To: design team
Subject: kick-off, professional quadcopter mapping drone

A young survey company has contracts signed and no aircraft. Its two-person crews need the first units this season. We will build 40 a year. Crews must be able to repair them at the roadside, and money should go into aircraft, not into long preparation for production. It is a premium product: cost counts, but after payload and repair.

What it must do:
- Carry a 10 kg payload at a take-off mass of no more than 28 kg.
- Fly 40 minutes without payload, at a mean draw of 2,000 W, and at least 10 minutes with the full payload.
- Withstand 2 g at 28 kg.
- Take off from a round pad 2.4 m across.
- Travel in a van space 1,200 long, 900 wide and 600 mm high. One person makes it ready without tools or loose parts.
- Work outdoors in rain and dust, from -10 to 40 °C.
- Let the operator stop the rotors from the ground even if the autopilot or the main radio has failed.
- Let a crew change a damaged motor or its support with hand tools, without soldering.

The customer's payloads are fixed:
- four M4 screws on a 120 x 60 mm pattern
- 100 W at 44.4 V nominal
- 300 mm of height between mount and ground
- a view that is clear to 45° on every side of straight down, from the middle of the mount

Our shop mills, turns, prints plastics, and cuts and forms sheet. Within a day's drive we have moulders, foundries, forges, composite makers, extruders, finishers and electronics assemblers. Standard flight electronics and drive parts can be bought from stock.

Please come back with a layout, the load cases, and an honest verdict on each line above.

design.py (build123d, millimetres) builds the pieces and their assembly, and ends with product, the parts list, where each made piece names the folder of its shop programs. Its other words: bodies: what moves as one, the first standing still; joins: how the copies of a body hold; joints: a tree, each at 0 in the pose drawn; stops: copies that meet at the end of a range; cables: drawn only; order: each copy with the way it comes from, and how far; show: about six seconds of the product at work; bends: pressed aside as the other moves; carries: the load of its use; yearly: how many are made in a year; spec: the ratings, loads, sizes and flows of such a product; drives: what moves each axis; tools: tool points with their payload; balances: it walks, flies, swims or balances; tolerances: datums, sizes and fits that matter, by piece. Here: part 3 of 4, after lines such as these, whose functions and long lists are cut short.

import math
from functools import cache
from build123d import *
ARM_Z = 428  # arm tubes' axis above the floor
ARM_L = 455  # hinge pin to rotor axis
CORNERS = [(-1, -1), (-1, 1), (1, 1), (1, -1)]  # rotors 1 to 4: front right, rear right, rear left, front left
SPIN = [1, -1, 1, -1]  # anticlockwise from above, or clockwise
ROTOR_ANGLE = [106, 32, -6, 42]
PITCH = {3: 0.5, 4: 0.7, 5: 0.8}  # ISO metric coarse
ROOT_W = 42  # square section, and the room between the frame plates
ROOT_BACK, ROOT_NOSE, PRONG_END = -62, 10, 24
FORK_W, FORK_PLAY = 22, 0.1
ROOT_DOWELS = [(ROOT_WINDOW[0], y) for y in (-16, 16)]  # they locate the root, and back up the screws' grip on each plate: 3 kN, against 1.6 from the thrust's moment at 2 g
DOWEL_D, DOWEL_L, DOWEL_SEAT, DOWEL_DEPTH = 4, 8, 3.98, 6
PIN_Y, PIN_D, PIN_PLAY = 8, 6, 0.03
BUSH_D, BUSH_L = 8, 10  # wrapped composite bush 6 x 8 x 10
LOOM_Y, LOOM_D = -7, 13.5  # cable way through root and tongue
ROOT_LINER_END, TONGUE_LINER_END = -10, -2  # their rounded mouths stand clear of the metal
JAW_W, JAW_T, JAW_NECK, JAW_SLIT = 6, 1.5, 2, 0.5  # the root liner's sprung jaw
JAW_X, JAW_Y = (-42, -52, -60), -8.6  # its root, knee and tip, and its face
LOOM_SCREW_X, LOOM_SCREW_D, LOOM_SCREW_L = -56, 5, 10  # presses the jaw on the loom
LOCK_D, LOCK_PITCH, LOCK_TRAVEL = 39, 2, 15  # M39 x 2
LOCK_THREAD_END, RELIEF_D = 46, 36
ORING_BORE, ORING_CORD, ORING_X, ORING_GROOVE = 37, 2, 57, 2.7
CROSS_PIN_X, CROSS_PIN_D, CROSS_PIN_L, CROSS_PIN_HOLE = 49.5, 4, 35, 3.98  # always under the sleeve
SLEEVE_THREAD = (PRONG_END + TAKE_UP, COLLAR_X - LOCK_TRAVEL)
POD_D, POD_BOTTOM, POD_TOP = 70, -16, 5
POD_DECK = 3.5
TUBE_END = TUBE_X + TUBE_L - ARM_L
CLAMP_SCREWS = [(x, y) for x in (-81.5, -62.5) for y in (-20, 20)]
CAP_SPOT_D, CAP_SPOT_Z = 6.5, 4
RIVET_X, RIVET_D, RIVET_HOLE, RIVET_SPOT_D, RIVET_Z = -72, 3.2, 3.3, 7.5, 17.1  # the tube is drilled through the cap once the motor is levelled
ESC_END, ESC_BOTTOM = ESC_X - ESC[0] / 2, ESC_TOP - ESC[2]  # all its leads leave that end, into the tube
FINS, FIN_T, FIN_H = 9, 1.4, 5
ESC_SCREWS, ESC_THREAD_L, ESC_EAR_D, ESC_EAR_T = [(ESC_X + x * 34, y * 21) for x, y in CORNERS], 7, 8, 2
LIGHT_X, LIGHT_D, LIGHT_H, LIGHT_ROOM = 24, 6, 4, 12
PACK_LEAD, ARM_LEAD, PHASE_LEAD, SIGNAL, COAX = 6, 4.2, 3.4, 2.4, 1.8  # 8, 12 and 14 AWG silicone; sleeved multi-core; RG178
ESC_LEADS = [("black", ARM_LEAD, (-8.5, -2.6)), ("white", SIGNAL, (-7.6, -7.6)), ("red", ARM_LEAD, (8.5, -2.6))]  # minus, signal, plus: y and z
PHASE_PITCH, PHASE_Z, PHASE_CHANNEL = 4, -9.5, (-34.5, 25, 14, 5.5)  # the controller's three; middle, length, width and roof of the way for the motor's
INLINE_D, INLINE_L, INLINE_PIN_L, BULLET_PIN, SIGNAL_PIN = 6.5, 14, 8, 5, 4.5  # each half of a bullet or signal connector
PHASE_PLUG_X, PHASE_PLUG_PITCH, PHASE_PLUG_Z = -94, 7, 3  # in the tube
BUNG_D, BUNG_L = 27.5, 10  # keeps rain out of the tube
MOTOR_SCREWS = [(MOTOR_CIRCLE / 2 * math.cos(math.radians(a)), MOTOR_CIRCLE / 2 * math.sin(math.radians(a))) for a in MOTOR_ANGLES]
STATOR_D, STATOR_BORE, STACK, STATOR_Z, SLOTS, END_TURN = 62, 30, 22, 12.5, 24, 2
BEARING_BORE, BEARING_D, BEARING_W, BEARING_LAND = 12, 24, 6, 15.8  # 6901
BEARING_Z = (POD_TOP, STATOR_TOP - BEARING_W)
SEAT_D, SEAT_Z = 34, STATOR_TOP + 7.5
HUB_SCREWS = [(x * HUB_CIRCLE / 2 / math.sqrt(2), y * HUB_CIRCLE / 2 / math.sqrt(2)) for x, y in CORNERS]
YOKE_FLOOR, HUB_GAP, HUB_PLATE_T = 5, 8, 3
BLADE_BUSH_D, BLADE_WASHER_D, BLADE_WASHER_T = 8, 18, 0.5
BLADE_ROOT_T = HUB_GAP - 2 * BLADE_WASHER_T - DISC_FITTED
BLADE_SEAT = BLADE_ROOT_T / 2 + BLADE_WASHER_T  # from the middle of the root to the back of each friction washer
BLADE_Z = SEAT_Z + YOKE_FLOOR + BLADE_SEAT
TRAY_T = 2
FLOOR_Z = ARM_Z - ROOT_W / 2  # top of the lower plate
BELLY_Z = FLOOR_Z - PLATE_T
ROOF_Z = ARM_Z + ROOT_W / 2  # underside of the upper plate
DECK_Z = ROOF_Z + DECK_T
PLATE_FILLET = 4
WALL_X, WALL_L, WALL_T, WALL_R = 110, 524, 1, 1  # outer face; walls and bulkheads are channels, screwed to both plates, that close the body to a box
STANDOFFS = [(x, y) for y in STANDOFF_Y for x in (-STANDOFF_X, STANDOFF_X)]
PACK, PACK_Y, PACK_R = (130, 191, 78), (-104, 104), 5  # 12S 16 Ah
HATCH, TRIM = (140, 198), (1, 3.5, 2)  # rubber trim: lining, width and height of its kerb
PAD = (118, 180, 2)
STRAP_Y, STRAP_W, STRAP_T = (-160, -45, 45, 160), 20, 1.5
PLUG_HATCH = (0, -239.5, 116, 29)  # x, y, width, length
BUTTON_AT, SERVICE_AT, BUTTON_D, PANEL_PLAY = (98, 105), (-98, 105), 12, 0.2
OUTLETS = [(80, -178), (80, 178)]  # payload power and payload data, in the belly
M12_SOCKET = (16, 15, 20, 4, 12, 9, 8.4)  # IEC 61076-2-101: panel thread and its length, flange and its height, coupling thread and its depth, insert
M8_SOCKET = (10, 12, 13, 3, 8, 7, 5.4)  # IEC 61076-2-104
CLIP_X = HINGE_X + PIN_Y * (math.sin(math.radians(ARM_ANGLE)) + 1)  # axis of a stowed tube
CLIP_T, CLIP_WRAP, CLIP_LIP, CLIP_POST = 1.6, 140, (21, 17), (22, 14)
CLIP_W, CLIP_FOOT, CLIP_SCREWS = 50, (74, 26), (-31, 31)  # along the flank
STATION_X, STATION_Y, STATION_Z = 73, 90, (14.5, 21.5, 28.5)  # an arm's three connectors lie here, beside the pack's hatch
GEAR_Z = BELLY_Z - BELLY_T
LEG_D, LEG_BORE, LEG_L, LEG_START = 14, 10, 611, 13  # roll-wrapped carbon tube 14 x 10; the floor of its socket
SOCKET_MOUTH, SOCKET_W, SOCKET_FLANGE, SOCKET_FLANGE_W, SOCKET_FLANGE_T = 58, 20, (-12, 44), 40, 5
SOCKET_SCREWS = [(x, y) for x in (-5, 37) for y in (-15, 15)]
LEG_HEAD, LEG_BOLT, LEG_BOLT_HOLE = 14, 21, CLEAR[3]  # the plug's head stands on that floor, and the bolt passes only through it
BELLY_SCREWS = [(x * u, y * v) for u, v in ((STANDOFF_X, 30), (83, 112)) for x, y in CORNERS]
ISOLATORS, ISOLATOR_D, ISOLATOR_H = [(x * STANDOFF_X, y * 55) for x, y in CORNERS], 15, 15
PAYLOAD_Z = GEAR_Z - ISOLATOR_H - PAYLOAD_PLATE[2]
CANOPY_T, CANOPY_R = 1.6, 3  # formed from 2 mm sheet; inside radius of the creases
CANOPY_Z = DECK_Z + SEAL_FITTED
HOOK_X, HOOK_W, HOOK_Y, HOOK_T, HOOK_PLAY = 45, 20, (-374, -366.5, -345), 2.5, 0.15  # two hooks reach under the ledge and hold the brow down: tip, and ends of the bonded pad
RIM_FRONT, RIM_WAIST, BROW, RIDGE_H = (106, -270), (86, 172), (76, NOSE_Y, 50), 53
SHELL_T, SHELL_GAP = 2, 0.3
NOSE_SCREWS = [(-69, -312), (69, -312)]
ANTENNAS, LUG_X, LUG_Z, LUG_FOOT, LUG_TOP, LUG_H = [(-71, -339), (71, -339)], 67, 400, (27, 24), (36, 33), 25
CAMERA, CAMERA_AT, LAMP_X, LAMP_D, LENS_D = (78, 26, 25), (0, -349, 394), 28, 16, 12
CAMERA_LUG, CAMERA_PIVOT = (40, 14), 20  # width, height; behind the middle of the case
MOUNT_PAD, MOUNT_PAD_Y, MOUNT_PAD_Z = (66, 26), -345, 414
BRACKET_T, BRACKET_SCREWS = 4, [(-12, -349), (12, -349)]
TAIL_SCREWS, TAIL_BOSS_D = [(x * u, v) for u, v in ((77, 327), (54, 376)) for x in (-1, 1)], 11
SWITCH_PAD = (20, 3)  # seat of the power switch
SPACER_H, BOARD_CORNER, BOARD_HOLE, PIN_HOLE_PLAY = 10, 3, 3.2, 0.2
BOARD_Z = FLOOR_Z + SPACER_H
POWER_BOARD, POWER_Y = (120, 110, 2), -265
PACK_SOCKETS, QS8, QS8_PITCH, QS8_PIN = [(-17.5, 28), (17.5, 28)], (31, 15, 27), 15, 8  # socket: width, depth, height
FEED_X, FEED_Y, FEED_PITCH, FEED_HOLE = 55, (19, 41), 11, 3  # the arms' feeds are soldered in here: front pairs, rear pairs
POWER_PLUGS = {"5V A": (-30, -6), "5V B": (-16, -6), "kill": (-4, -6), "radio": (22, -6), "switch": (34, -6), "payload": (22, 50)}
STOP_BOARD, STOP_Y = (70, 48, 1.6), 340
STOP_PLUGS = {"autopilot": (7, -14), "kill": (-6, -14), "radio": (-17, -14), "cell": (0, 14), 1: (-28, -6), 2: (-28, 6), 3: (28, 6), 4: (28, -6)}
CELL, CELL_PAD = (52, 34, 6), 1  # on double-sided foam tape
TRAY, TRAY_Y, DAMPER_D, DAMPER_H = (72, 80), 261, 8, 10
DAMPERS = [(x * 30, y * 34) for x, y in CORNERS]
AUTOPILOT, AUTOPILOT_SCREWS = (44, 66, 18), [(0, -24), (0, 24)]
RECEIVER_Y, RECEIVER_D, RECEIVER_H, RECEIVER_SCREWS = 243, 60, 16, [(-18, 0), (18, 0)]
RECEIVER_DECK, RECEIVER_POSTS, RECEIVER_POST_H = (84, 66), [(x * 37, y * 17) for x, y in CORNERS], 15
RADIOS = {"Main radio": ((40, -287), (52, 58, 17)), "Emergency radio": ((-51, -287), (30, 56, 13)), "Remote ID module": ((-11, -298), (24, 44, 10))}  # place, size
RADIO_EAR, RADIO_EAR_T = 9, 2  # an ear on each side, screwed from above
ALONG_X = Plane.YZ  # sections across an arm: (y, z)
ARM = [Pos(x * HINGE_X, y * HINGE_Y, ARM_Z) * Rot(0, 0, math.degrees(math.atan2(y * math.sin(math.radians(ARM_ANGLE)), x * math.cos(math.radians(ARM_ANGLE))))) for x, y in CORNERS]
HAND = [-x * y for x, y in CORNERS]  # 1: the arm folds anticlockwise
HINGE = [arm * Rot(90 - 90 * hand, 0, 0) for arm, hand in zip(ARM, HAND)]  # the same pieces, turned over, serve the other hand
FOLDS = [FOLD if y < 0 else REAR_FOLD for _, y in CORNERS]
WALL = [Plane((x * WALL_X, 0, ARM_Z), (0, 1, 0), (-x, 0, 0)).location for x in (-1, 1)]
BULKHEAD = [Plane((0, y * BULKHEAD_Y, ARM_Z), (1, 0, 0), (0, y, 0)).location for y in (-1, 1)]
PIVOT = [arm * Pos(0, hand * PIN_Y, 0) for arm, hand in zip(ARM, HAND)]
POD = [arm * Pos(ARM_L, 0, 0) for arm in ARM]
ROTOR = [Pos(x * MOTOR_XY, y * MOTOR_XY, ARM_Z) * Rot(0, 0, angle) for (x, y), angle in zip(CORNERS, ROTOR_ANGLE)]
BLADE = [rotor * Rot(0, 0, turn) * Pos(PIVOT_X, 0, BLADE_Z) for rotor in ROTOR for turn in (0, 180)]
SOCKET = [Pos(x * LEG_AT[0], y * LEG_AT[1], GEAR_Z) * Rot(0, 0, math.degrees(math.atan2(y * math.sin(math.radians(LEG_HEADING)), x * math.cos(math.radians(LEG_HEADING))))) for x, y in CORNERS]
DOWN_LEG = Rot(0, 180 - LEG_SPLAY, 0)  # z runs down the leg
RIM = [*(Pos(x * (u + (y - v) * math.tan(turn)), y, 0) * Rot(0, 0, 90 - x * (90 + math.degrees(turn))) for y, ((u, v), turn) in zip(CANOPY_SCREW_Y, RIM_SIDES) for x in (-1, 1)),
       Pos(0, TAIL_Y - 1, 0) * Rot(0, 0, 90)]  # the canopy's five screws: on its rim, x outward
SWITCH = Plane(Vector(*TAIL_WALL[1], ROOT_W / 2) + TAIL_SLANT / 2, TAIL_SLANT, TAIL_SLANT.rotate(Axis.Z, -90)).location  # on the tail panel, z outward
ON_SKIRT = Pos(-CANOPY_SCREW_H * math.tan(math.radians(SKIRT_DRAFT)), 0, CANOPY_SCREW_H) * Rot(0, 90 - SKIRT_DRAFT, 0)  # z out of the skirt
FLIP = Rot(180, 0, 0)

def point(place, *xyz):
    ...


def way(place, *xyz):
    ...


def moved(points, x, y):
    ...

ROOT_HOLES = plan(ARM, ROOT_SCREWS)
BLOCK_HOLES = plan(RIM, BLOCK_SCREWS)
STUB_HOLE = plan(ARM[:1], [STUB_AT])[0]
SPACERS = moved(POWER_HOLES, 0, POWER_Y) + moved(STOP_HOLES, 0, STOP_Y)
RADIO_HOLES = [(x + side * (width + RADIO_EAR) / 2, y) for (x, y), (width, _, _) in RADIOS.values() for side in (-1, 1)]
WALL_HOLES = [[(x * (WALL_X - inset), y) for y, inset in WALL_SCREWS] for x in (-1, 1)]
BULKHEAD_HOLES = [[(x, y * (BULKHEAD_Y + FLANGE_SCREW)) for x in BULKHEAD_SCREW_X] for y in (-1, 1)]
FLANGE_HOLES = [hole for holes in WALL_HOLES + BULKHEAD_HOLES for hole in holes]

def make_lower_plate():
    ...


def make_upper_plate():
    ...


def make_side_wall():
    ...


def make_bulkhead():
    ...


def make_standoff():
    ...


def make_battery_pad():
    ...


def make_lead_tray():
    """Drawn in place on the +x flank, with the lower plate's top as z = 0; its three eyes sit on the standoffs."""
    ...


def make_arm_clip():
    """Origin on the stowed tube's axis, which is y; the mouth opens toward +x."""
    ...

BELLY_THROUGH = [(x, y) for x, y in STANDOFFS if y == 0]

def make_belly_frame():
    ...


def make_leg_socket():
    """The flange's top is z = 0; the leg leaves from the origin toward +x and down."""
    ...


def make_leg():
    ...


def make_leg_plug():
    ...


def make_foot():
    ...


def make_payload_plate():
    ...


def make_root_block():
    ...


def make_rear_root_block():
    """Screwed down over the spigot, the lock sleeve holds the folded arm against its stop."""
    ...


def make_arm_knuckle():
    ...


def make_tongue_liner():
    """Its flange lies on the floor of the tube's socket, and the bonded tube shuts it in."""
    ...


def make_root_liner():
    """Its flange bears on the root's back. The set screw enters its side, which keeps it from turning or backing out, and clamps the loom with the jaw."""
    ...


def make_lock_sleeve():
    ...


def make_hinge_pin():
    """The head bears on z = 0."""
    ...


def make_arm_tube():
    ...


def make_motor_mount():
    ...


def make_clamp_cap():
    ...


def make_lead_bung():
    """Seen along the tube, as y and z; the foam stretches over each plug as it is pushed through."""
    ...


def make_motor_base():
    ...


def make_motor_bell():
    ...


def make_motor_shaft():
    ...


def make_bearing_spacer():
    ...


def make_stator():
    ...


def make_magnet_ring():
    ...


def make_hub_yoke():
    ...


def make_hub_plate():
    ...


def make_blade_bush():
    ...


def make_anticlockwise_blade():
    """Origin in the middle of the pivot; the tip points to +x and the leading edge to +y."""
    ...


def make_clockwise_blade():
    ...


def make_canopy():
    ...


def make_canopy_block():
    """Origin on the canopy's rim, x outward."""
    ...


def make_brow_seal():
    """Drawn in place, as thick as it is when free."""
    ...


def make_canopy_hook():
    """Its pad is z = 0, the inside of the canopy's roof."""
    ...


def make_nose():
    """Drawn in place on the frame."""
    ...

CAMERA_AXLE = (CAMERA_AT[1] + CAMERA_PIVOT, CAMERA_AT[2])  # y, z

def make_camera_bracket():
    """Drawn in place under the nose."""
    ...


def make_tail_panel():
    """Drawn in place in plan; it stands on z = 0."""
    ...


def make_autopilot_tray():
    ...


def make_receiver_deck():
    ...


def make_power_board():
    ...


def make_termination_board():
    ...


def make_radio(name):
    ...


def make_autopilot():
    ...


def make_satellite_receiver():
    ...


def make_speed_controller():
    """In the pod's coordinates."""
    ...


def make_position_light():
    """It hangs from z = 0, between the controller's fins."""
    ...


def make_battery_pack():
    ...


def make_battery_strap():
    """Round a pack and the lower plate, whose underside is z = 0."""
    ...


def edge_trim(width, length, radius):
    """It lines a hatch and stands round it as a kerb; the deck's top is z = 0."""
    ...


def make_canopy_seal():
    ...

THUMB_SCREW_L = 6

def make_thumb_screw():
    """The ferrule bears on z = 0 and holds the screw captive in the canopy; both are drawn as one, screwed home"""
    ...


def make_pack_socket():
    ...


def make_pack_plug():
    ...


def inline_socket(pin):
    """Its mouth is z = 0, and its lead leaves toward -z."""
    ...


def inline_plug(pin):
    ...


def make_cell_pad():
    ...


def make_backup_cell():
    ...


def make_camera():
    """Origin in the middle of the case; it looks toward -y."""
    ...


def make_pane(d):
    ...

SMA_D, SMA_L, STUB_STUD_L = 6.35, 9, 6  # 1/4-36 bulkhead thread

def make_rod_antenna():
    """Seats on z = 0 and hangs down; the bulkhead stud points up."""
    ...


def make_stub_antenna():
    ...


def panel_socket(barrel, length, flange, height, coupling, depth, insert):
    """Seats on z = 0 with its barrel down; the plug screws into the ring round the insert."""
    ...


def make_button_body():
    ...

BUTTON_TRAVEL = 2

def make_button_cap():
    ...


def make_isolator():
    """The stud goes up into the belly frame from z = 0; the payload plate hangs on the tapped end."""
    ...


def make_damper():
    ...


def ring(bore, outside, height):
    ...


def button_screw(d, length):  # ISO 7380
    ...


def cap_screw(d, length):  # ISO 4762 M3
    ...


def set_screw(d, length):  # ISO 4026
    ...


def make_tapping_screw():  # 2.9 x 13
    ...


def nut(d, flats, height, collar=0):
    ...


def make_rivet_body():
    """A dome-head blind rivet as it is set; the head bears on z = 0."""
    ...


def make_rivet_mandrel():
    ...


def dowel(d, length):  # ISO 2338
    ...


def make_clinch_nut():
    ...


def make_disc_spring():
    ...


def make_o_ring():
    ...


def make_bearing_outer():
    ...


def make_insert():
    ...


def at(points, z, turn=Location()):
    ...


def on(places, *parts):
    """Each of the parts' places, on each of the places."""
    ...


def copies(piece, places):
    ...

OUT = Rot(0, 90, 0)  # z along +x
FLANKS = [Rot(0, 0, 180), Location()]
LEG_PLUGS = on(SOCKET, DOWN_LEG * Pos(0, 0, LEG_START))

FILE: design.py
LEG = on(LEG_PLUGS, Pos(0, 0, LEG_HEAD))
LEG_BOLTS = on(SOCKET, DOWN_LEG * Pos(0, 0, LEG_BOLT) * Rot(90, 0, 0))
LOOM_SCREWS = on(HINGE, Pos(LOOM_SCREW_X, JAW_Y - JAW_T - LOOM_SCREW_L) * Rot(90, 0, 0))
LEVELS = [(1, 2, 0) if hand > 0 else (0, 2, 1) for hand in HAND]  # where minus, signal and plus of each arm lie in the combs
STATIONS = [[Pos(x * STATION_X, y * STATION_Y, FLOOR_Z + STATION_Z[level]) * Rot(-90 * y, 0, 0) for level in levels] for (x, y), levels in zip(CORNERS, LEVELS)]  # z toward the arm
BULLETS = [place for (minus, _, plus), pod in zip(STATIONS, POD)  # minus lies the other way round, so that the poles can't be swapped
           for place in (minus * FLIP, plus, *on([pod], *[Pos(PHASE_PLUG_X, j * PHASE_PLUG_PITCH, PHASE_PLUG_Z) * OUT for j in (-1, 0, 1)]))]
SIGNAL_PLUGS = [signal for _, signal, _ in STATIONS]
ROOF_PITCH = math.atan2(RIDGE_H - BROW[2], BROW[0])
HOOKS = [Pos(0, 0, CANOPY_Z + RIDGE_H) * Rot(0, side * math.degrees(ROOF_PITCH), 0) * Pos(side * HOOK_X, 0, -CANOPY_T) for side in (-1, 1)]
DOWELS = on(ARM, *[face * Pos(x, y, ROOT_W / 2 - DOWEL_DEPTH) for face in (Location(), FLIP) for x, y in ROOT_DOWELS])
CLIP_BOLTS = on(FLANKS, *[Pos(WALL_X, y, ARM_Z) * OUT for y in CLIP_SCREWS])
CLINCHED = {host: at(holes, FLOOR_Z + WALL_T) + at(holes, ROOF_Z - WALL_T, FLIP) + on(web, *at([(x, 0) for x in CLIP_SCREWS], WALL_T))
            for host, holes, web in (("Side wall-1", WALL_HOLES[0], WALL[:1]), ("Side wall-2", WALL_HOLES[1], WALL[1:]), ("Bulkhead-1", BULKHEAD_HOLES[0], []), ("Bulkhead-2", BULKHEAD_HOLES[1], []))}
CLINCH_NUTS = [(host, place) for host, places in {**CLINCHED, "Upper plate-1": at(RADIO_HOLES, ROOF_Z, FLIP)}.items() for place in places]
SKIRT = [Pos(0, 0, CANOPY_Z) * rim * ON_SKIRT for rim in RIM]
POWER_SWITCH = Pos(0, 0, FLOOR_Z) * SWITCH
CAMERA_FACE = Pos(*CAMERA_AT) * Pos(0, 2 - CAMERA[1] / 2, 0) * Rot(90, 0, 0)
POWER_TOP, STOP_TOP = BOARD_Z + POWER_BOARD[2], BOARD_Z + STOP_BOARD[2]
PACK_PLUG = [Pos(x, POWER_Y + y, POWER_TOP) * Rot(0, 0, 180 * (x > 0)) for x, y in PACK_SOCKETS]  # the plus pins face each other
TRAY_Z, RECEIVER_DECK_Z = FLOOR_Z + DAMPER_H, DECK_Z + RECEIVER_POST_H
HUB_TOP = SEAT_Z + YOKE_FLOOR + HUB_GAP + HUB_PLATE_T
OWN_STANDOFFS = [place for place in STANDOFFS if place not in BELLY_THROUGH]

if __name__ == "__main__":
    m3x6, m3x8, m4x10 = button_screw(3, 6), button_screw(3, 8), button_screw(4, 10)
    sma_nut, button_nut = nut(SMA_D, 8, 2), nut(BUTTON_D, 14, 2.5)
    assembly = Compound(children=[
        Pos(0, 0, BELLY_Z) * make_lower_plate(),  # Lower plate-1
        Pos(0, 0, ROOF_Z) * make_upper_plate(),  # Upper plate-1
        *copies(make_side_wall(), WALL),  # Side wall
        *copies(make_bulkhead(), BULKHEAD),  # Bulkhead
        *copies(make_clinch_nut(), [place for _, place in CLINCH_NUTS]),  # Clinch nut
        *copies(m3x6, at(FLANGE_HOLES, BELLY_Z, FLIP)),  # Lower wall screw
        *copies(m3x6, at(FLANGE_HOLES, DECK_Z)),  # Upper wall screw
        *copies(make_standoff(), at(STANDOFFS, FLOOR_Z)),  # Standoff
        *copies(m4x10, at(ROOT_HOLES + OWN_STANDOFFS, BELLY_Z, FLIP)),  # Lower frame screw
        *copies(m4x10, at(ROOT_HOLES + STANDOFFS, DECK_Z)),  # Upper frame screw
        *copies(make_lead_tray(), on(FLANKS, Pos(0, 0, FLOOR_Z))),  # Lead tray
        *copies(make_arm_clip(), on(FLANKS, Pos(CLIP_X, 0, ARM_Z))),  # Arm clip
        *copies(m3x6, on(CLIP_BOLTS, Pos(0, 0, CLIP_T))),  # Clip screw
        Pos(0, 0, GEAR_Z) * make_belly_frame(),  # Belly frame-1
        *copies(m4x10, at(BELLY_SCREWS, FLOOR_Z)),  # Belly screw
        *copies(button_screw(4, 20), at(BELLY_THROUGH, GEAR_Z, FLIP)),  # Long frame screw
        *copies(make_leg_socket(), SOCKET),  # Leg socket
        *copies(button_screw(4, 12), on(SOCKET, *at(SOCKET_SCREWS, -SOCKET_FLANGE_T, FLIP))),  # Socket screw
        *copies(make_leg(), LEG),  # Leg
        *copies(make_leg_plug(), LEG_PLUGS),  # Leg plug
        *copies(make_foot(), on(LEG, Pos(0, 0, LEG_L))),  # Foot
        *copies(cap_screw(3, 25), on(LEG_BOLTS, Pos(0, 0, SOCKET_W / 2))),  # Leg bolt
        *copies(nut(3, 5.5, 2.4, 1.6), on(LEG_BOLTS, Pos(0, 0, -SOCKET_W / 2) * FLIP)),  # Leg nut
        *copies(make_isolator(), at(ISOLATORS, GEAR_Z)),  # Payload isolator
        Pos(0, 0, PAYLOAD_Z) * make_payload_plate(),  # Payload plate-1
        *copies(m4x10, at(ISOLATORS, PAYLOAD_Z, FLIP)),  # Payload screw
        *copies(make_root_block(), HINGE[::3]),  # Root block
        *copies(make_rear_root_block(), HINGE[1:3]),  # Rear root block
        *copies(dowel(DOWEL_D, DOWEL_L), DOWELS),  # Root dowel
        *copies(make_hinge_pin(), on(PIVOT, Pos(0, 0, ROOT_W / 2))),  # Hinge pin
        *copies(ring(5.3, 10, 1), on(PIVOT, Pos(0, 0, -ROOT_W / 2) * FLIP)),  # Hinge washer
        *copies(nut(5, 8, 4.7, 1.5), on(PIVOT, Pos(0, 0, -ROOT_W / 2 - 1) * FLIP)),  # Hinge nut
        *copies(make_arm_knuckle(), HINGE),  # Arm knuckle
        *copies(ring(PIN_D, BUSH_D, BUSH_L), on(PIVOT, *[turn * Pos(0, 0, FORK_W / 2 - BUSH_L - 0.3) for turn in (Location(), FLIP)])),  # Hinge bush
        *copies(make_root_liner(), HINGE),  # Root liner
        *copies(set_screw(LOOM_SCREW_D, LOOM_SCREW_L), LOOM_SCREWS),  # Loom screw
        *copies(make_tongue_liner(), HINGE),  # Tongue liner
        *copies(make_o_ring(), on(ARM, Pos(ORING_X, 0, 0) * OUT)),  # Sleeve O-ring
        *copies(make_lock_sleeve(), ARM),  # Lock sleeve
        *copies(make_arm_tube(), ARM),  # Arm tube
        *copies(dowel(CROSS_PIN_D, CROSS_PIN_L), on(ARM, Pos(CROSS_PIN_X, 0, -CROSS_PIN_L / 2))),  # Cross pin
        *copies(make_motor_mount(), POD),  # Motor mount
        *copies(make_clamp_cap(), POD),  # Clamp cap
        *copies(cap_screw(3, 10), on(POD, *at(CLAMP_SCREWS, CAP_SPOT_Z))),  # Clamp screw
        *copies(make_rivet_body(), on(POD, Pos(RIVET_X, 0, RIVET_Z))),  # Tube rivet
        *copies(make_rivet_mandrel(), on(POD, Pos(RIVET_X, 0, RIVET_Z))),  # Rivet mandrel
        *copies(make_lead_bung(), on(POD, ALONG_X.offset(TUBE_END - BUNG_L).location)),  # Lead bung
        *copies(make_speed_controller(), POD),  # Speed controller
        *copies(m3x8, on(POD, *at(ESC_SCREWS, POD_BOTTOM - ESC_EAR_T, FLIP))),  # Controller screw
        *copies(make_position_light(), on(POD, Pos(LIGHT_X, 0, ESC_BOTTOM + FIN_H))),  # Position light
        *copies(make_motor_base(), POD),  # Motor base
        *copies(button_screw(4, 8), on(POD, *at(MOTOR_SCREWS, POD_TOP - POD_DECK, FLIP))),  # Motor screw with thread lock
        *copies(make_stator(), POD),  # Stator
        *copies(make_bearing_outer(), on(POD, *[Pos(0, 0, z) for z in BEARING_Z])),  # Bearing outer ring
        *copies(ring(BEARING_BORE, BEARING_LAND, BEARING_W), on(POD, *[Pos(0, 0, z) for z in BEARING_Z])),  # Bearing inner ring

        *copies(make_bearing_spacer(), on(ROTOR, Pos(0, 0, BEARING_Z[0] + BEARING_W))),  # Bearing spacer
        *copies(make_motor_shaft(), ROTOR),  # Motor shaft
        *copies(ring(5.3, 15, 1), on(ROTOR, Pos(0, 0, POD_TOP) * FLIP)),  # Shaft washer
        *copies(button_screw(5, 10), on(ROTOR, Pos(0, 0, POD_TOP - 1) * FLIP)),  # Shaft screw with thread lock
        *copies(make_motor_bell(), ROTOR),  # Motor bell
        *copies(make_magnet_ring(), ROTOR),  # Magnet ring
        *copies(make_hub_yoke(), on(ROTOR, Pos(0, 0, SEAT_Z))),  # Hub yoke
        *copies(make_hub_plate(), on(ROTOR, Pos(0, 0, HUB_TOP - HUB_PLATE_T))),  # Hub plate
        *copies(cap_screw(3, 20), on(ROTOR, *at(HUB_SCREWS, HUB_TOP))),  # Hub screw with thread lock
        *copies(make_blade_bush(), on(BLADE, Pos(0, 0, -BLADE_SEAT))),  # Blade bush
        *copies(ring(BLADE_BUSH_D + 0.2, BLADE_WASHER_D, BLADE_WASHER_T), on(BLADE, Pos(0, 0, -BLADE_SEAT), Pos(0, 0, BLADE_ROOT_T / 2))),  # Friction washer
        *copies(make_disc_spring(), on(BLADE, Pos(0, 0, BLADE_SEAT))),  # Disc spring
        *copies(button_screw(5, 16), on(BLADE, Pos(0, 0, HUB_TOP - BLADE_Z))),  # Pivot screw with thread lock
        *copies(make_anticlockwise_blade(), [place for k, place in enumerate(BLADE) if SPIN[k // 2] > 0]),  # Anticlockwise propeller blade
        *copies(make_clockwise_blade(), [place for k, place in enumerate(BLADE) if SPIN[k // 2] < 0]),  # Clockwise propeller blade
        Pos(0, 0, CANOPY_Z) * make_canopy(),  # Canopy-1
        Pos(0, 0, DECK_Z) * make_canopy_seal(),  # Canopy seal-1
        Location() * make_brow_seal(),  # Brow seal-1
        *copies(make_canopy_hook(), HOOKS),  # Canopy hook
        *copies(make_canopy_block(), on([Pos(0, 0, CANOPY_Z)], *RIM)),  # Canopy block
        *copies(make_tapping_screw(), at(BLOCK_HOLES, ROOF_Z, FLIP)),  # Block screw
        *copies(make_thumb_screw(), SKIRT),  # Canopy screw
        Location() * make_nose(),  # Nose-1
        *copies(m3x6, at(NOSE_SCREWS, BELLY_Z, FLIP)),  # Nose screw
        Pos(0, 0, FLOOR_Z) * make_tail_panel(),  # Tail panel-1
        *copies(m3x6, at(TAIL_SCREWS, BELLY_Z, FLIP)),  # Tail screw
        *copies(make_insert(), on(SKIRT, Pos(0, 0, -CANOPY_T)) + at(NOSE_SCREWS, FLOOR_Z, FLIP) + at(BRACKET_SCREWS, MOUNT_PAD_Z, FLIP) + at(TAIL_SCREWS, FLOOR_Z, FLIP)),  # Insert
        Location() * make_camera_bracket(),  # Camera bracket-1
        *copies(m3x8, at(BRACKET_SCREWS, MOUNT_PAD_Z - BRACKET_T, FLIP)),  # Bracket screw
        Pos(*CAMERA_AT) * make_camera(),  # Camera-1
        CAMERA_FACE * make_pane(LENS_D),  # Camera lens-1
        *copies(make_pane(LAMP_D), on([CAMERA_FACE], Pos(-LAMP_X, 0), Pos(LAMP_X, 0))),  # Camera lamp
        *copies(m3x8, [Pos(side * (CAMERA_LUG[0] / 2 + BRACKET_T), *CAMERA_AXLE) * Rot(0, side * 90, 0) for side in (-1, 1)]),  # Camera screw
        *copies(make_rod_antenna(), at(ANTENNAS, LUG_Z)),  # Rod antenna
        Pos(*STUB_HOLE, DECK_Z) * FLIP * make_stub_antenna(),  # Stub antenna-1
        *copies(sma_nut, at(ANTENNAS, LUG_Z + SHELL_T) + at([STUB_HOLE], ROOF_Z, FLIP)),  # Antenna nut
        *copies(edge_trim(*HATCH, PLATE_FILLET), at([(0, y) for y in PACK_Y], DECK_Z)),  # Pack hatch trim
        Pos(*PLUG_HATCH[:2], DECK_Z) * edge_trim(*PLUG_HATCH[2:], 2 * PLATE_FILLET),  # Plug hatch trim-1
        *copies(make_battery_pad(), at([(0, y) for y in PACK_Y], FLOOR_Z)),  # Battery pad
        *copies(make_battery_pack(), at([(0, y) for y in PACK_Y], FLOOR_Z + PAD[2])),  # Battery pack
        *copies(make_battery_strap(), at([(0, y) for y in STRAP_Y], BELLY_Z)),  # Battery strap
        *copies(ring(3, 6, SPACER_H), at(SPACERS, FLOOR_Z)),  # Board spacer
        *copies(button_screw(3, 5), at(SPACERS + moved(DAMPERS, 0, TRAY_Y), BELLY_Z, FLIP)),  # Floor screw
        Pos(0, POWER_Y, BOARD_Z) * make_power_board(),  # Power board-1
        Pos(0, STOP_Y, BOARD_Z) * make_termination_board(),  # Termination board-1
        *copies(m3x6, at(SPACERS[:4], POWER_TOP) + at(SPACERS[4:], STOP_TOP)),  # Board screw
        *copies(make_pack_socket(), PACK_PLUG),  # Pack socket
        *copies(make_pack_plug(), PACK_PLUG),  # Pack plug
        *copies(inline_socket(BULLET_PIN), BULLETS),  # Bullet socket
        *copies(inline_plug(BULLET_PIN), BULLETS),  # Bullet plug
        *copies(inline_socket(SIGNAL_PIN), SIGNAL_PLUGS),  # Signal socket
        *copies(inline_plug(SIGNAL_PIN), SIGNAL_PLUGS),  # Signal plug
        Pos(0, STOP_Y, FLOOR_Z) * make_cell_pad(),  # Cell pad-1
        Pos(0, STOP_Y, FLOOR_Z + CELL_PAD) * make_backup_cell(),  # Backup cell-1
        *copies(make_damper(), at(moved(DAMPERS, 0, TRAY_Y), FLOOR_Z)),  # Autopilot damper
        Pos(0, TRAY_Y, TRAY_Z) * make_autopilot_tray(),  # Autopilot tray-1
        Pos(0, TRAY_Y, TRAY_Z + TRAY_T) * make_autopilot(),  # Autopilot-1
        *copies(m3x6, at(moved(DAMPERS, 0, TRAY_Y), TRAY_Z + TRAY_T) + at(moved(AUTOPILOT_SCREWS, 0, TRAY_Y), TRAY_Z, FLIP)),  # Tray screw
        *copies(ring(3, 6, RECEIVER_POST_H), at(moved(RECEIVER_POSTS, 0, RECEIVER_Y), DECK_Z)),  # Receiver post
        Pos(0, RECEIVER_Y, RECEIVER_DECK_Z) * make_receiver_deck(),  # Receiver deck-1
        Pos(0, RECEIVER_Y, RECEIVER_DECK_Z + TRAY_T) * make_satellite_receiver(),  # Satellite receiver-1
        *copies(m3x6, at(moved(RECEIVER_POSTS, 0, RECEIVER_Y), RECEIVER_DECK_Z + TRAY_T) + at(moved(RECEIVER_SCREWS, 0, RECEIVER_Y), RECEIVER_DECK_Z, FLIP)),  # Receiver screw
        Pos(*RADIOS["Main radio"][0], DECK_Z) * make_radio("Main radio"),  # Main radio-1
        Pos(*RADIOS["Emergency radio"][0], DECK_Z) * make_radio("Emergency radio"),  # Emergency radio-1
        Pos(*RADIOS["Remote ID module"][0], DECK_Z) * make_radio("Remote ID module"),  # Remote ID module-1
        *copies(m3x6, at(RADIO_HOLES, DECK_Z + RADIO_EAR_T)),  # Radio screw
        *copies(m3x6, at(moved(RECEIVER_POSTS, 0, RECEIVER_Y), ROOF_Z, FLIP)),  # Deck screw
        Pos(*BUTTON_AT, DECK_Z) * make_button_body(),  # Arming button body-1
        Pos(*BUTTON_AT, DECK_Z) * make_button_cap(),  # Arming button cap-1
        POWER_SWITCH * make_button_body(),  # Power switch body-1
        POWER_SWITCH * make_button_cap(),  # Power switch cap-1
        *copies(button_nut, [Pos(*BUTTON_AT, ROOF_Z) * FLIP, POWER_SWITCH * Pos(0, 0, -SWITCH_PAD[1]) * FLIP]),  # Button nut
        Pos(*SERVICE_AT, DECK_Z) * panel_socket(*M8_SOCKET),  # Service socket-1
        Pos(*SERVICE_AT, ROOF_Z) * FLIP * nut(M8_SOCKET[0], 12, 2.5),  # Service nut-1
        Pos(*OUTLETS[0], BELLY_Z) * FLIP * panel_socket(*M12_SOCKET),  # Payload power socket-1
        Pos(*OUTLETS[1], BELLY_Z) * FLIP * panel_socket(*M12_SOCKET),  # Payload data socket-1
        *copies(nut(M12_SOCKET[0], 19, 3), at(OUTLETS, FLOOR_Z)),  # Payload socket nut
    ])


# ================================================================ product
ARMS = range(4)
UP, DOWN, AHEAD = [0, 0, 1], [0, 0, -1], [0, -1, 0]
LAMINATE, ALLOY, STRONG_ALLOY, BENDING_ALLOY, STAINLESS = "phenolic laminate", "aluminium 6061-T6", "aluminium 7075-T6", "aluminium 5052-H32", "stainless steel 303"
DARK_LAMINATE, DARK_SHEET, ANODISED, NYLON = "#2b3038 plastic", "#2b3038 anodised aluminium", "#23272e anodised aluminium", "#22302f plastic"


def made(name, material, finish, **more):
    return {name: {"folder": name.lower().replace(" ", "_"), "material": material, "finish": finish, **more}}


def unit(name, sold_as, material, finish, grams, **more):
    return {name: {"bought": sold_as, "material": material, "finish": finish, "grams": grams, **more}}


def standard(sold_as, *names, finish="blackened steel"):
    return {name: {"bought": sold_as, "finish": finish} for name in names}


def thread(d, pitch, start, end, male=False):
    return {"male": male, "d": d, "pitch": pitch, "from": list(start), "to": list(end)}


def m3_threads(places, depth):
    return [thread(3, PITCH[3], (x, y, 0), (x, y, depth)) for x, y in places]


def socket_threads(sizes, pitch):
    barrel, length, _, height, coupling, depth, _ = sizes
    return [thread(barrel, pitch, (0, 0, 0), (0, 0, -length), True), thread(coupling, 1, (0, 0, height), (0, 0, height - depth))]


def some(piece, first, last=None):
    return [f"{piece}-{n}" for n in range(first, (last or first) + 1)]


def own(k, *pieces):
    """The copies on arm or leg k of each piece, or of each (piece, copies to an arm)."""
    return [copy for piece in pieces for name, count in [(piece, 1) if isinstance(piece, str) else piece] for copy in some(name, k * count + 1, (k + 1) * count)]


def blade(k, j):
    return f"{'Anticlockwise' if SPIN[k] > 0 else 'Clockwise'} propeller blade-{2 * SPIN[:k].count(SPIN[k]) + j + 1}"


SMA_PITCH = 25.4 / 36
ROOTS = ["Root block-1", "Rear root block-1", "Rear root block-2", "Root block-2"]
RIVET = "blind rivet 3.2 x 8, dome, aluminium, grip 3.5 to 5"
BUTTON, SWITCH_UNIT = "sealed push button 12 mm, momentary, 2 A", "sealed push button 12 mm, latching, changeover contact, 2 A"
BUTTON_THREAD = [thread(BUTTON_D, 1, (0, 0, 0), (0, 0, -12), True)]
CAMERA_UNIT, MOTOR = "pilot camera 1080p with two LED lamps, 12 V 6 W", "frameless brushless outrunner motor 6222, 160 KV, 44.4 V 3100 W, 24 slots and 28 magnets"
CONTROLLER = "sealed sensorless brushless speed controller 84 x 35 x 19, 12S 80 A, with input capacitors, cooling fins, leads and LED position light"
HATCH_TRIM = "self-adhesive rubber edge trim, L-section 4.5 x 4"
PIECES = {  # screws in tapped metal get thread lock, and those in inserts have a nylon patch; only those of the motors and hubs are named for it
    **made("Lower plate", ALLOY, DARK_SHEET), **made("Upper plate", ALLOY, DARK_SHEET), **made("Side wall", BENDING_ALLOY, DARK_SHEET), **made("Bulkhead", BENDING_ALLOY, DARK_SHEET),
    **made("Autopilot tray", LAMINATE, DARK_LAMINATE), **made("Receiver deck", LAMINATE, DARK_LAMINATE),
    **made("Standoff", ALLOY, ANODISED), **made("Belly frame", STRONG_ALLOY, ANODISED), **made("Leg socket", ALLOY, ANODISED), **made("Payload plate", ALLOY, ANODISED),
    **made("Leg plug", STRONG_ALLOY, ANODISED), **made("Foot", "rubber EPDM", "black rubber"), **made("Battery pad", "rubber EPDM", "black rubber"),
    **made("Root block", STRONG_ALLOY, ANODISED), **made("Rear root block", STRONG_ALLOY, ANODISED), **made("Hinge pin", STAINLESS, "stainless steel"),
    **made("Arm knuckle", STRONG_ALLOY, ANODISED, threads=[thread(LOCK_D, LOCK_PITCH, (PRONG_END, 0, 0), (LOCK_THREAD_END, 0, 0), True)]),
    **made("Lock sleeve", ALLOY, "#3c4556 anodised aluminium", threads=[thread(LOCK_D, LOCK_PITCH, (SLEEVE_THREAD[0], 0, 0), (SLEEVE_THREAD[1], 0, 0))]),
    **made("Motor mount", ALLOY, ANODISED), **made("Clamp cap", ALLOY, ANODISED), **made("Lead bung", "foam", "black rubber"),
    **made("Motor base", STRONG_ALLOY, ANODISED), **made("Motor bell", STRONG_ALLOY, ANODISED), **made("Motor shaft", STAINLESS, "stainless steel"), **made("Bearing spacer", STAINLESS, "stainless steel"),
    **made("Hub yoke", STRONG_ALLOY, ANODISED), **made("Hub plate", STRONG_ALLOY, ANODISED), **made("Blade bush", STAINLESS, "stainless steel"),
    **made("Canopy", "ASA", "#e6eefa plastic"), **made("Canopy block", "PA12", NYLON), **made("Nose", "PA12", NYLON), **made("Tail panel", "PA12", NYLON),
    **made("Camera bracket", "PA12", NYLON), **made("Arm clip", "PA12", NYLON, flexible=True), **made("Canopy hook", "PA12", NYLON),
    **made("Lead tray", "PA12", NYLON), **made("Root liner", "PA12", NYLON), **made("Tongue liner", "PA12", NYLON),
    **made("Power board", "FR4", "green"), **made("Termination board", "FR4", "green"),
    **unit("Arm tube", "roll-wrapped carbon tube 30 x 27 x 366, cross-drilled", "carbon fibre", "#414a5e plastic", 76),
    **unit("Leg", "roll-wrapped carbon tube 14 x 10 x 611, plies at 0 and 45 degrees", "carbon fibre", "#333b48 plastic", 72),
    **unit("Stator", MOTOR, "copper on silicon steel", "copper", 320), **unit("Magnet ring", MOTOR, "nickel-plated steel and neodymium", "#1c2226 paint", 127),
    **unit("Speed controller", CONTROLLER, "aluminium and potting resin", "#1c2226 anodised aluminium", 100), **unit("Position light", CONTROLLER, "PC", "clear", 0.2),
    **unit("Anticlockwise propeller blade", "folding propeller blade 24 x 8 inch, anticlockwise", "carbon-filled nylon", "#6c7892 plastic", 36),
    **unit("Clockwise propeller blade", "folding propeller blade 24 x 8 inch, clockwise", "carbon-filled nylon", "#6c7892 plastic", 36),
    **unit("Battery pack", "lithium polymer battery pack 12S 44.4 V 16 Ah with protection and thermistor", "pouch cells in shrink film", "#1f2a55 plastic", 4000),
    **unit("Battery strap", "hook-and-loop battery strap 20 x 500", "nylon webbing", "black fabric", 12, flexible=True),
    **unit("Pack socket", "QS8 socket, 110 A lasting, 180 A peak", "PA6 and gold-plated brass", "black plastic", 24),
    **unit("Pack plug", "QS8-S anti-spark plug, 110 A lasting, 180 A peak", "PA6 and gold-plated brass", "black plastic", 28),
    **unit("Bullet socket", "5 mm bullet socket in a sealing sleeve, 90 A", "gold-plated brass and PA6", "black plastic", 1.6),
    **unit("Bullet plug", "5 mm bullet plug in a sealing sleeve, 90 A", "gold-plated brass and PA6", "black plastic", 2),
    **unit("Signal socket", "sealed in-line socket 6.5 mm, 2 poles, keyed, 2 A", "PA6 and gold-plated brass", "black plastic", 0.6),
    **unit("Signal plug", "sealed in-line plug 6.5 mm, 2 poles, keyed, 2 A", "PA6 and gold-plated brass", "black plastic", 0.8),
    **unit("Pack hatch trim", HATCH_TRIM, "rubber EPDM", "black rubber", 8.5), **unit("Plug hatch trim", HATCH_TRIM, "rubber EPDM", "black rubber", 3.6),
    **unit("Canopy seal", "self-adhesive closed-cell foam strip 4 x 3", "EPDM foam", "black rubber", 3),
    **unit("Brow seal", "self-adhesive closed-cell foam strip 5 x 3", "EPDM foam", "black rubber", 1.2),
    **unit("Canopy screw", "captive knurled panel screw M3, flare-in", "stainless steel 303", "stainless steel", 3.8, threads=[thread(3, PITCH[3], (0, 0, -CANOPY_T), (0, 0, -THUMB_SCREW_L), True)]),
    **unit("Backup cell", "rechargeable lithium polymer cell 603450 with protection and thermistor, 3.7 V, 1.2 Ah", "cell in aluminium foil", "aluminium", 22),
    **unit("Cell pad", "double-sided foam tape 52 x 34 x 1", "PE foam", "black rubber", 0.3),
    **unit("Autopilot", "autopilot with three inertial sensors and two barometers, 5 V 3 W", "PC-ABS case", "#e07020 plastic", 85, threads=m3_threads(AUTOPILOT_SCREWS, 6)),
    **unit("Satellite receiver", "RTK satellite receiver with compass, 5 V 1 W", "PC-ABS case", "black plastic", 50, threads=m3_threads(RECEIVER_SCREWS, 6)),
    **unit("Main radio", "2.4 GHz data and video radio, 12 V 8 W", "aluminium case", "grey paint", 80),
    **unit("Emergency radio", "868 MHz telemetry and kill radio, 3.3 V 0.5 W", "aluminium case", "aluminium", 25),
    **unit("Remote ID module", "remote identification module, 5 V 0.2 W", "PC-ABS case", "black plastic", 12),
    **unit("Camera", CAMERA_UNIT, "aluminium case", "#16201f paint", 70, threads=[thread(3, PITCH[3], (x * CAMERA_LUG[0] / 2, CAMERA_PIVOT, 0), (x * (CAMERA_LUG[0] / 2 - 6), CAMERA_PIVOT, 0)) for x in (-1, 1)]),
    **unit("Camera lens", CAMERA_UNIT, "glass", "#0c1418 plastic", 1), **unit("Camera lamp", CAMERA_UNIT, "PC", "white plastic", 1),
    **unit("Rod antenna", "rod antenna 134 mm on an SMA bulkhead", "TPU over brass", "black plastic", 14, threads=[thread(SMA_D, SMA_PITCH, (0, 0, 0), (0, 0, SMA_L), True)]),
    **unit("Stub antenna", "stub antenna 17 x 42, 1/4-36 stud, with fixed RG178 lead and U.FL plug", "ASA over brass", "#e6eefa plastic", 10, threads=[thread(SMA_D, SMA_PITCH, (0, 0, 0), (0, 0, STUB_STUD_L), True)]),
    **unit("Antenna nut", "SMA bulkhead nut 1/4-36", "nickel-plated brass", "nickel", 0.5, threads=[thread(SMA_D, SMA_PITCH, (0, 0, 0), (0, 0, 2))]),
    **unit("Arming button body", BUTTON, "stainless steel 304", "stainless steel", 7, threads=BUTTON_THREAD), **unit("Arming button cap", BUTTON, "stainless steel 304", "stainless steel", 1),
    **unit("Power switch body", SWITCH_UNIT, "stainless steel 304", "stainless steel", 7, threads=BUTTON_THREAD), **unit("Power switch cap", SWITCH_UNIT, "stainless steel 304", "stainless steel", 1),
    **unit("Button nut", "panel nut M12 x 1", "nickel-plated brass", "nickel", 1.2, threads=[thread(BUTTON_D, 1, (0, 0, 0), (0, 0, 2.5))]),
    **unit("Service socket", "sealed M8 panel socket, 4 poles, 3 A, panel thread M10 x 0.75", "nickel-plated brass", "nickel", 6.3, threads=socket_threads(M8_SOCKET, 0.75)),
    **unit("Service nut", "panel nut M10 x 0.75", "nickel-plated brass", "nickel", 1, threads=[thread(M8_SOCKET[0], 0.75, (0, 0, 0), (0, 0, 2.5))]),
    **unit("Payload power socket", "sealed M12 panel socket, 4 poles, 250 V 4 A, panel thread M16 x 1.5", "nickel-plated brass", "nickel", 21, threads=socket_threads(M12_SOCKET, 1.5)),
    **unit("Payload data socket", "sealed M12 panel socket, 12 poles, 1.5 A, panel thread M16 x 1.5", "nickel-plated brass", "nickel", 21, threads=socket_threads(M12_SOCKET, 1.5)),
    **unit("Payload socket nut", "panel nut M16 x 1.5", "nickel-plated brass", "nickel", 2.8, threads=[thread(M12_SOCKET[0], 1.5, (0, 0, 0), (0, 0, 3))]),
    **unit("Payload isolator", "fail-safe vibration isolator 15 x 15, M4 stud and tapped hole, 100 N", "stainless steel ends in silicone", "black rubber", 7,
           threads=[thread(4, PITCH[4], (0, 0, 0), (0, 0, 7), True), thread(4, PITCH[4], (0, 0, -ISOLATOR_H), (0, 0, 7 - ISOLATOR_H))]),
    **unit("Autopilot damper", "vibration damper 8 x 10, two tapped holes M3", "stainless steel ends in silicone", "blue rubber", 1.5,
           threads=[thread(3, PITCH[3], (0, 0, 0), (0, 0, 4.5)), thread(3, PITCH[3], (0, 0, DAMPER_H), (0, 0, DAMPER_H - 4.5))]),
    **unit("Board spacer", "aluminium round spacer M3 x 10, threaded, outside 6", "aluminium", "plain aluminium", 0.61, threads=m3_threads([(0, 0)], SPACER_H)),
    **unit("Receiver post", "aluminium round spacer M3 x 15, threaded, outside 6", "aluminium", "plain aluminium", 0.92, threads=m3_threads([(0, 0)], RECEIVER_POST_H)),
    **unit("Hinge bush", "wrapped composite bush 6 x 8 x 10", "mild steel strip with sintered bronze and PTFE lining", "tin-plated steel", 1.65),
    **unit("Friction washer", "PTFE washer 8.2 x 18 x 0.5", "ptfe", "white plastic", 0.22),
    **unit("Disc spring", "disc spring DIN 2093 C16, 16 x 8.2 x 0.4, free height 0.9, stainless", "stainless spring steel 301", "stainless steel", 0.47),
    **unit("Shaft washer", "large washer ISO7093 M5, 15 x 1, stainless", "stainless steel 304", "stainless steel", 1.2),
    **unit("Tube rivet", RIVET, "aluminium AlMg3.5", "aluminium", 0.3, set=True), **unit("Rivet mandrel", RIVET, "steel", "zinc steel", 0.2, set=True),
    **standard("BEARING 6901", "Bearing outer ring", "Bearing inner ring", finish="stainless steel"), **standard("ORING 37x2", "Sleeve O-ring", finish="black rubber"),
    **standard("ISO2338 4x35", "Cross pin", finish="stainless steel"), **standard("ISO2338 4x8", "Root dowel", finish="stainless steel"),
    **standard("INSERT M3x5", "Insert", finish="brass"), **standard("CLINCH M3", "Clinch nut", finish="stainless steel"), **standard("ISO7380 M3x5", "Floor screw", finish="stainless steel"),
    **standard("ISO7380 M3x6", "Clip screw", "Nose screw", "Tail screw", "Board screw", "Tray screw", "Receiver screw", "Radio screw", "Deck screw", finish="stainless steel"),
    **standard("ISO7380 M3x6", "Lower wall screw", "Upper wall screw", finish="#23272e stainless steel"),
    **standard("ISO7380 M3x8", "Bracket screw", "Camera screw", "Controller screw", finish="stainless steel"),
    **standard("ISO7380 M4x8", "Motor screw with thread lock", finish="stainless steel"), **standard("ISO7380 M4x10", "Lower frame screw", "Upper frame screw", "Belly screw", "Payload screw", finish="stainless steel"),
    **standard("ISO7380 M4x12", "Socket screw", finish="stainless steel"), **standard("ISO7380 M4x20", "Long frame screw", finish="stainless steel"),
    **standard("ISO7380 M5x10", "Shaft screw with thread lock", finish="stainless steel"), **standard("ISO7380 M5x16", "Pivot screw with thread lock", finish="stainless steel"),
    **standard("ISO4762 M3x10", "Clamp screw", finish="stainless steel"), **standard("ISO4762 M3x20", "Hub screw with thread lock", finish="stainless steel"), **standard("ISO4762 M3x25", "Leg bolt", finish="stainless steel"),
    **standard("ISO4026 M5x10", "Loom screw", finish="stainless steel"), **standard("TAPPING 2.9x13", "Block screw", finish="stainless steel"),
    **standard("ISO10511 M3", "Leg nut", finish="stainless steel"), **standard("ISO7040 M5", "Hinge nut", finish="stainless steel"), **standard("ISO7089 M5", "Hinge washer", finish="stainless steel"),
}

# ---------------------------------------------------------------- bodies, joins and joints
BODIES, JOINS, JOINTS, STOPS = {"frame": ["Lower plate-1"], "button": ["Arming button cap-1"], "switch": ["Power switch cap-1"]}, [], [], []
UNLOCKED, STOW_LEAN = 360 * LOCK_TRAVEL / LOCK_PITCH, 10  # stowed blades point back along the arm and lean away from the canopy
STOWED = []
for k in ARMS:
    n = k + 1
    root, knuckle, sleeve, tube, base, bell, shaft, yoke = ROOTS[k], *own(k, "Arm knuckle", "Lock sleeve", "Arm tube", "Motor base", "Motor bell", "Motor shaft", "Hub yoke")
    sockets, plugs = own(k, ("Bullet socket", 5)), own(k, ("Bullet plug", 5))  # two in the tray, three in the tube
    BODIES[f"arm {n}"] = own(k, "Arm knuckle", ("Hinge bush", 2), "Tongue liner", "Sleeve O-ring", "Arm tube", "Cross pin", "Motor mount", "Clamp cap", ("Clamp screw", 4), "Tube rivet", "Rivet mandrel", "Lead bung",
                             "Speed controller", ("Controller screw", 4), "Position light", "Motor base", ("Motor screw with thread lock", 4), "Stator", ("Bearing outer ring", 2)) + sockets[2:] + plugs[2:]
    BODIES[f"sleeve {n}"] = [sleeve]
    BODIES[f"rotor {n}"] = own(k, "Motor bell", "Magnet ring", "Motor shaft", ("Bearing inner ring", 2), "Bearing spacer", "Shaft washer", "Shaft screw with thread lock", "Hub yoke", "Hub plate",
                               ("Hub screw with thread lock", 4), ("Blade bush", 2), ("Friction washer", 4), ("Disc spring", 2), ("Pivot screw with thread lock", 2))
    JOINS += [[tube, knuckle, "glue"], [f"Cross pin-{n}", knuckle, "press"], [f"Clamp cap-{n}", tube, "clamp"], [f"Motor mount-{n}", tube, "clamp"],
              [f"Tube rivet-{n}", f"Clamp cap-{n}", "stake"], [f"Rivet mandrel-{n}", f"Tube rivet-{n}", "crimp"],  # a blind rivet, set by pulling its mandrel
              [f"Lead bung-{n}", tube, "press"], [f"Stator-{n}", base, "glue"], [shaft, bell, "press"],
              [f"Magnet ring-{n}", bell, "press"],  # steel outside aluminium: it grips harder as the motor warms
              [f"Foot-{n}", f"Leg-{n}", "glue"], [f"Leg plug-{n}", f"Leg-{n}", "glue"], *[[pin, root, "press"] for pin in own(k, ("Root dowel", 4))],
              *[[bush, knuckle, "press"] for bush in own(k, ("Hinge bush", 2))], *[[outer, base, "press"] for outer in own(k, ("Bearing outer ring", 2))],  # K7 seats with retaining compound
              *[[plug, socket, "press"] for plug, socket in zip([*plugs, f"Signal plug-{n}"], [*sockets, f"Signal socket-{n}"])]]  # a plug is held by its sprung contacts and comes out by hand
    heading = math.degrees(math.atan2(*way(ARM[k], 1, 0, 0)[1::-1]))
    STOWED.append({f"lock {n}": UNLOCKED, f"rotor {n}": round(SPIN[k] * (heading + 90 + STOW_LEAN * HAND[k] - ROTOR_ANGLE[k]) % 360), f"blade {n}a": 90, f"blade {n}b": -90})
    # A front arm folds into its clip; the rear arm closes over its pod and is locked there by its own sleeve, so that neither can swing out
    JOINTS += [{"name": f"fold {n}", "type": "hinge", "on": "frame", "moves": f"arm {n}", "at": point(PIVOT[k], 0, 0, 0), "axis": [0, 0, HAND[k]], "range": [0, FOLDS[k]], "after": STOWED[k],
                "holds_by": [sleeve, root]},
               {"name": f"lock {n}", "type": "screw", "on": f"arm {n}", "moves": f"sleeve {n}", "at": point(ARM[k], SLEEVE_THREAD[0], 0, 0), "axis": way(ARM[k], 1, 0, 0), "pitch": LOCK_PITCH,
                "range": [0, UNLOCKED], "holds_by": [f"Sleeve O-ring-{n}", sleeve]},
               {"name": f"rotor {n}", "type": "hinge", "on": f"arm {n}", "moves": f"rotor {n}", "at": point(POD[k], 0, 0, STATOR_Z + STACK / 2), "axis": [0, 0, SPIN[k]]}]
    STOPS += [{"joint": f"fold {n}", "at": end, "between": [knuckle, root]} for end in (0, FOLDS[k])]
    STOPS += [{"joint": f"lock {n}", "at": 0, "between": [sleeve, root]}, {"joint": f"lock {n}", "at": UNLOCKED, "between": [sleeve, knuckle]}]
    for j, letter in enumerate("ab"):
        name = f"blade {n}{letter}"
        BODIES[name] = [blade(k, j)]
        JOINTS.append({"name": name, "type": "hinge", "on": f"rotor {n}", "moves": name, "at": point(BLADE[2 * k + j], 0, 0, 0), "axis": UP, "range": [-90, 90],
                       "holds_by": [f"Friction washer-{4 * k + 2 * j + 2}", blade(k, j)]})  # pressed by the disc spring: 0.18 N m, four times the moment of the blade's weight
        STOPS += [{"joint": name, "at": end, "between": [blade(k, j), yoke]} for end in (-90, 90)]
JOINTS.append({"name": "arming", "type": "slide", "on": "frame", "moves": "button", "at": [*BUTTON_AT, DECK_Z], "axis": DOWN, "range": [0, BUTTON_TRAVEL]})
JOINTS.append({"name": "power", "type": "slide", "on": "frame", "moves": "switch", "at": point(POWER_SWITCH, 0, 0, 0), "axis": way(POWER_SWITCH, 0, 0, -1), "range": [0, BUTTON_TRAVEL]})
JOINS += [[f"Clinch nut-{n}", host, "press"] for n, (host, _) in enumerate(CLINCH_NUTS, 1)]
JOINS += [[strip, "Upper plate-1", "glue"] for strip in ("Canopy seal-1", "Plug hatch trim-1", *some("Pack hatch trim", 1, 2))]
JOINS += [["Brow seal-1", "Nose-1", "glue"], *[[hook, "Canopy-1", "glue"] for hook in some("Canopy hook", 1, 2)]]
INSERT_HOSTS = some("Canopy block", 1, 5) + ["Nose-1"] * 4 + ["Tail panel-1"] * 4
JOINS += [[f"Insert-{n}", host, "press"] for n, host in enumerate(INSERT_HOSTS, 1)]  # knurled and melted in
JOINS += [["Cell pad-1", "Lower plate-1", "glue"], ["Backup cell-1", "Cell pad-1", "glue"]]
for n in (1, 2):
    JOINS += [[f"Battery pad-{n}", "Lower plate-1", "glue"], [f"Pack socket-{n}", "Power board-1", "solder"], [f"Pack plug-{n}", f"Pack socket-{n}", "press"],  # pulls out by hand
              *[[strap, f"Battery pack-{n}", "tie"] for strap in own(n - 1, ("Battery strap", 2))]]  # drawn tight through a buckle and closed by hook and loop


# ---------------------------------------------------------------- cables
def run(corners, radius, body="frame"):
    """Points and headings along straight runs between the corners, joined by bends of that radius."""
    c = [Vector(corner) for corner in corners]
    ways = [(b - a).normalized() for a, b in zip(c, c[1:])]
    through = [(c[0], ways[0])]
    for corner, before, after in zip(c[1:], ways, ways[1:]):
        lead = radius * math.tan(math.radians(before.get_angle(after)) / 2)
        through += [(corner - before * lead, before), (corner + after * lead, after)] if lead > 0.5 else [(corner, before + after)]
    return [[body, list(p), list(w.normalized())] for p, w in [*through, (c[-1], ways[-1])]]


def cable(d, colour, *corners, then=(), body="frame", bend=3.3):
    return {"d": d, "finish": f"{colour} rubber", "through": [*run(corners, bend * d, body), *then]}


LOOM = [(LOOM_Y + 2.4, 2.15), (LOOM_Y - 0.4, 0), (LOOM_Y + 2.4, -2.15)]  # minus, signal and plus in the liners: y and z of the fold
COIL_OPENS, COIL_X, COIL_RAMP, COIL_R, COIL_SPREAD, COIL_TURNS = (34, 62), (76, 282), 12, 9, 32, 3  # in the tube


def down_arm(k, j):
    """Lead j of a loom: through both liners, past the cross pin, and in a loose coil along the tube to the speed controller."""
    first, last = Vector(LOOM[j]) * HAND[k], Vector(ESC_LEADS[j][2])
    start, end = 270 - 90 * HAND[k] + (j - 1) * COIL_SPREAD, math.degrees(math.atan2(last.Y, last.X)) % 360 + 360 * COIL_TURNS * HAND[k]

    def ramp(x):
        return x if x > COIL_RAMP else max(x + COIL_RAMP, 0) ** 2 / (4 * COIL_RAMP)

    def lie(x):
        opened = min(max((x - COIL_OPENS[0]) / (COIL_OPENS[1] - COIL_OPENS[0]), 0), 1)
        wound = (ramp(x - COIL_X[0]) - ramp(x - COIL_X[1])) / (COIL_X[1] - COIL_X[0])
        coil = Vector(COIL_R + (last.length - COIL_R) * wound, 0).rotate(Axis.Z, start + (end - start) * wound)
        across = first + (coil - first) * opened * opened * (3 - 2 * opened)
        return Vector(point(ARM[k], x, across.X, across.Y))

    places = [ROOT_LINER_END, TONGUE_LINER_END, COIL_OPENS[0], *range(COIL_X[0] - COIL_RAMP, COIL_X[1] + 2 * COIL_RAMP, 10), ARM_L + ESC_END]
    return [["frame" if x < TONGUE_LINER_END else f"arm {k + 1}", list(lie(x)), list((lie(x + 0.1) - lie(x - 0.1)).normalized())] for x in places]


def power_plug(name):
    return (POWER_PLUGS[name][0], POWER_PLUGS[name][1] + POWER_Y)


def stop_plug(name):
    return (STOP_PLUGS[name][0], STOP_PLUGS[name][1] + STOP_Y)


def radio_face(name, end):
    (_, y), (_, length, _) = RADIOS[name]
    return y + end * length / 2


# A multi-core lead is drawn as one cable, without its latched plugs at the boards
# Each controller comes with its leads potted in. All its connectors pass the bung and both liners, so that motor, controller and arm each come off without a soldering iron
# The loom runs in a braided sleeve. The root's jaw clamps it, and the fold draws up to 31 mm through the tongue's liner, from 60 mm of slack in the coil. The sleeve isn't drawn
CHANNEL_X, LANES = 87, (436, 440, 444)  # signal leads, between the standoffs and the side walls
MID_LANE = (LANES[0] + LANES[1]) / 2
INNER_X, OUTER_X, DROP_Y = CHANNEL_X - 2, CHANNEL_X + 2, PLUG_HATCH[1] - PLUG_HATCH[3] / 2 + 5
FEED_LANES, FEED_Z, LOOM_LANES = (96.5, 101), (421.5, 417.2), (96.5, 93.5, 96.5)  # in the lead trays: the rear arm's feeds lie lowest, then the front arm's, then the loom
PLUG_H, RADIO_Z, PILOT_Z, PILOT_X = 4, DECK_Z + 7, TRAY_Z + TRAY_T + 11, AUTOPILOT[0] / 2
CABLES = []

for k, (x, y) in enumerate(CORNERS):
    for j, (colour, d, _) in enumerate(ESC_LEADS):
        level, is_signal = LEVELS[k][j], d == SIGNAL
        z, lane_z = FLOOR_Z + STATION_Z[level], ARM_Z + LOOM[j][1] * HAND[k]
        to_root = [(STATION_X, STATION_Y + INLINE_L, z), (STATION_X, 114 + 7 * is_signal, z), (LOOM_LANES[j], 138 + 4 * is_signal, lane_z), (LOOM_LANES[j], 215 - is_signal, lane_z)]
        CABLES.append(cable(d, colour, *[(x * u, y * v, w) for u, v, w in to_root], *[point(HINGE[k], u, *LOOM[j]) for u in (ROOT_BACK - 15 - 2 * is_signal, LOOM_SCREW_X)], then=down_arm(k, j)))
        if is_signal:
            u, v = stop_plug(k + 1)
            way_there = ([(44, 300, LANES[1]), (44, 226, LANES[1]), (INNER_X, 214, LANES[1]), (INNER_X, -44, LANES[1]), (STATION_X, -62, z)] if y < 0 else
                         [(44, 312, LANES[1]), (52, 290, LANES[1]), (52, 230, LANES[1]), (70, 224, 432.5), (OUTER_X, 212, 432.5), (OUTER_X, 195, LANES[0]), (OUTER_X, 118, LANES[0]), (OUTER_X, 106, 432), (OUTER_X, 52, 432), (STATION_X, 52, z - 1.5), (STATION_X, 68, z)])
            way_there = [(abs(u), v, STOP_TOP + PLUG_H), (abs(u), v, LANES[1]), *way_there]
        else:
            outer = (level == 1) == (y > 0)
            hole, lane, lane_z, board_z = POWER_Y + FEED_Y[y > 0] + (0.5 - outer) * FEED_PITCH, FEED_LANES[outer], FEED_Z[y > 0], POWER_TOP + d / 2
            climb = [(lane, -124, lane_z), (lane + 1, -106, z), (FEED_LANES[1], -92, z)] * (not outer)
            way_there = [(FEED_X, hole, board_z), *([(73 - outer, hole, board_z), (lane, -205 - 3 * outer, lane_z), *climb, (FEED_LANES[1], -48, z), (STATION_X, -48, z)] if y < 0 else
                                                    [(63, hole, board_z), (78 - 2 * outer, hole, lane_z), (lane, -200 - 3 * outer, lane_z), (lane, 24 + 4 * outer, lane_z), (STATION_X, 52 + 10 * outer, z)])]
        CABLES.append(cable(d, colour, *[(x * u, v, w) for u, v, w in way_there], (x * STATION_X, y * (STATION_Y - INLINE_L), z)))
    for j, colour in ((-1, "blue"), (0, "yellow"), (1, "orange")):
        close, apart = j * PHASE_PITCH, j * PHASE_PLUG_PITCH
        from_motor = [(-19.5, close, STATOR_Z - END_TURN), (-22, close, 2.6), (-40, close, 2.6), (ESC_END, apart, PHASE_PLUG_Z), (PHASE_PLUG_X + INLINE_L, apart, PHASE_PLUG_Z)]
        from_controller = [(ESC_END, close, PHASE_Z), (-80, close, PHASE_Z), (-146, close, -10.8), (-146, close, 10.8), (-130, close, 10.8), (-113, apart, PHASE_PLUG_Z), (PHASE_PLUG_X - INLINE_L, apart, PHASE_PLUG_Z)]
        CABLES += [cable(PHASE_LEAD, colour, *[point(POD[k], *corner) for corner in corners], body=f"arm {k + 1}", bend=3.1) for corners in (from_motor, from_controller)]
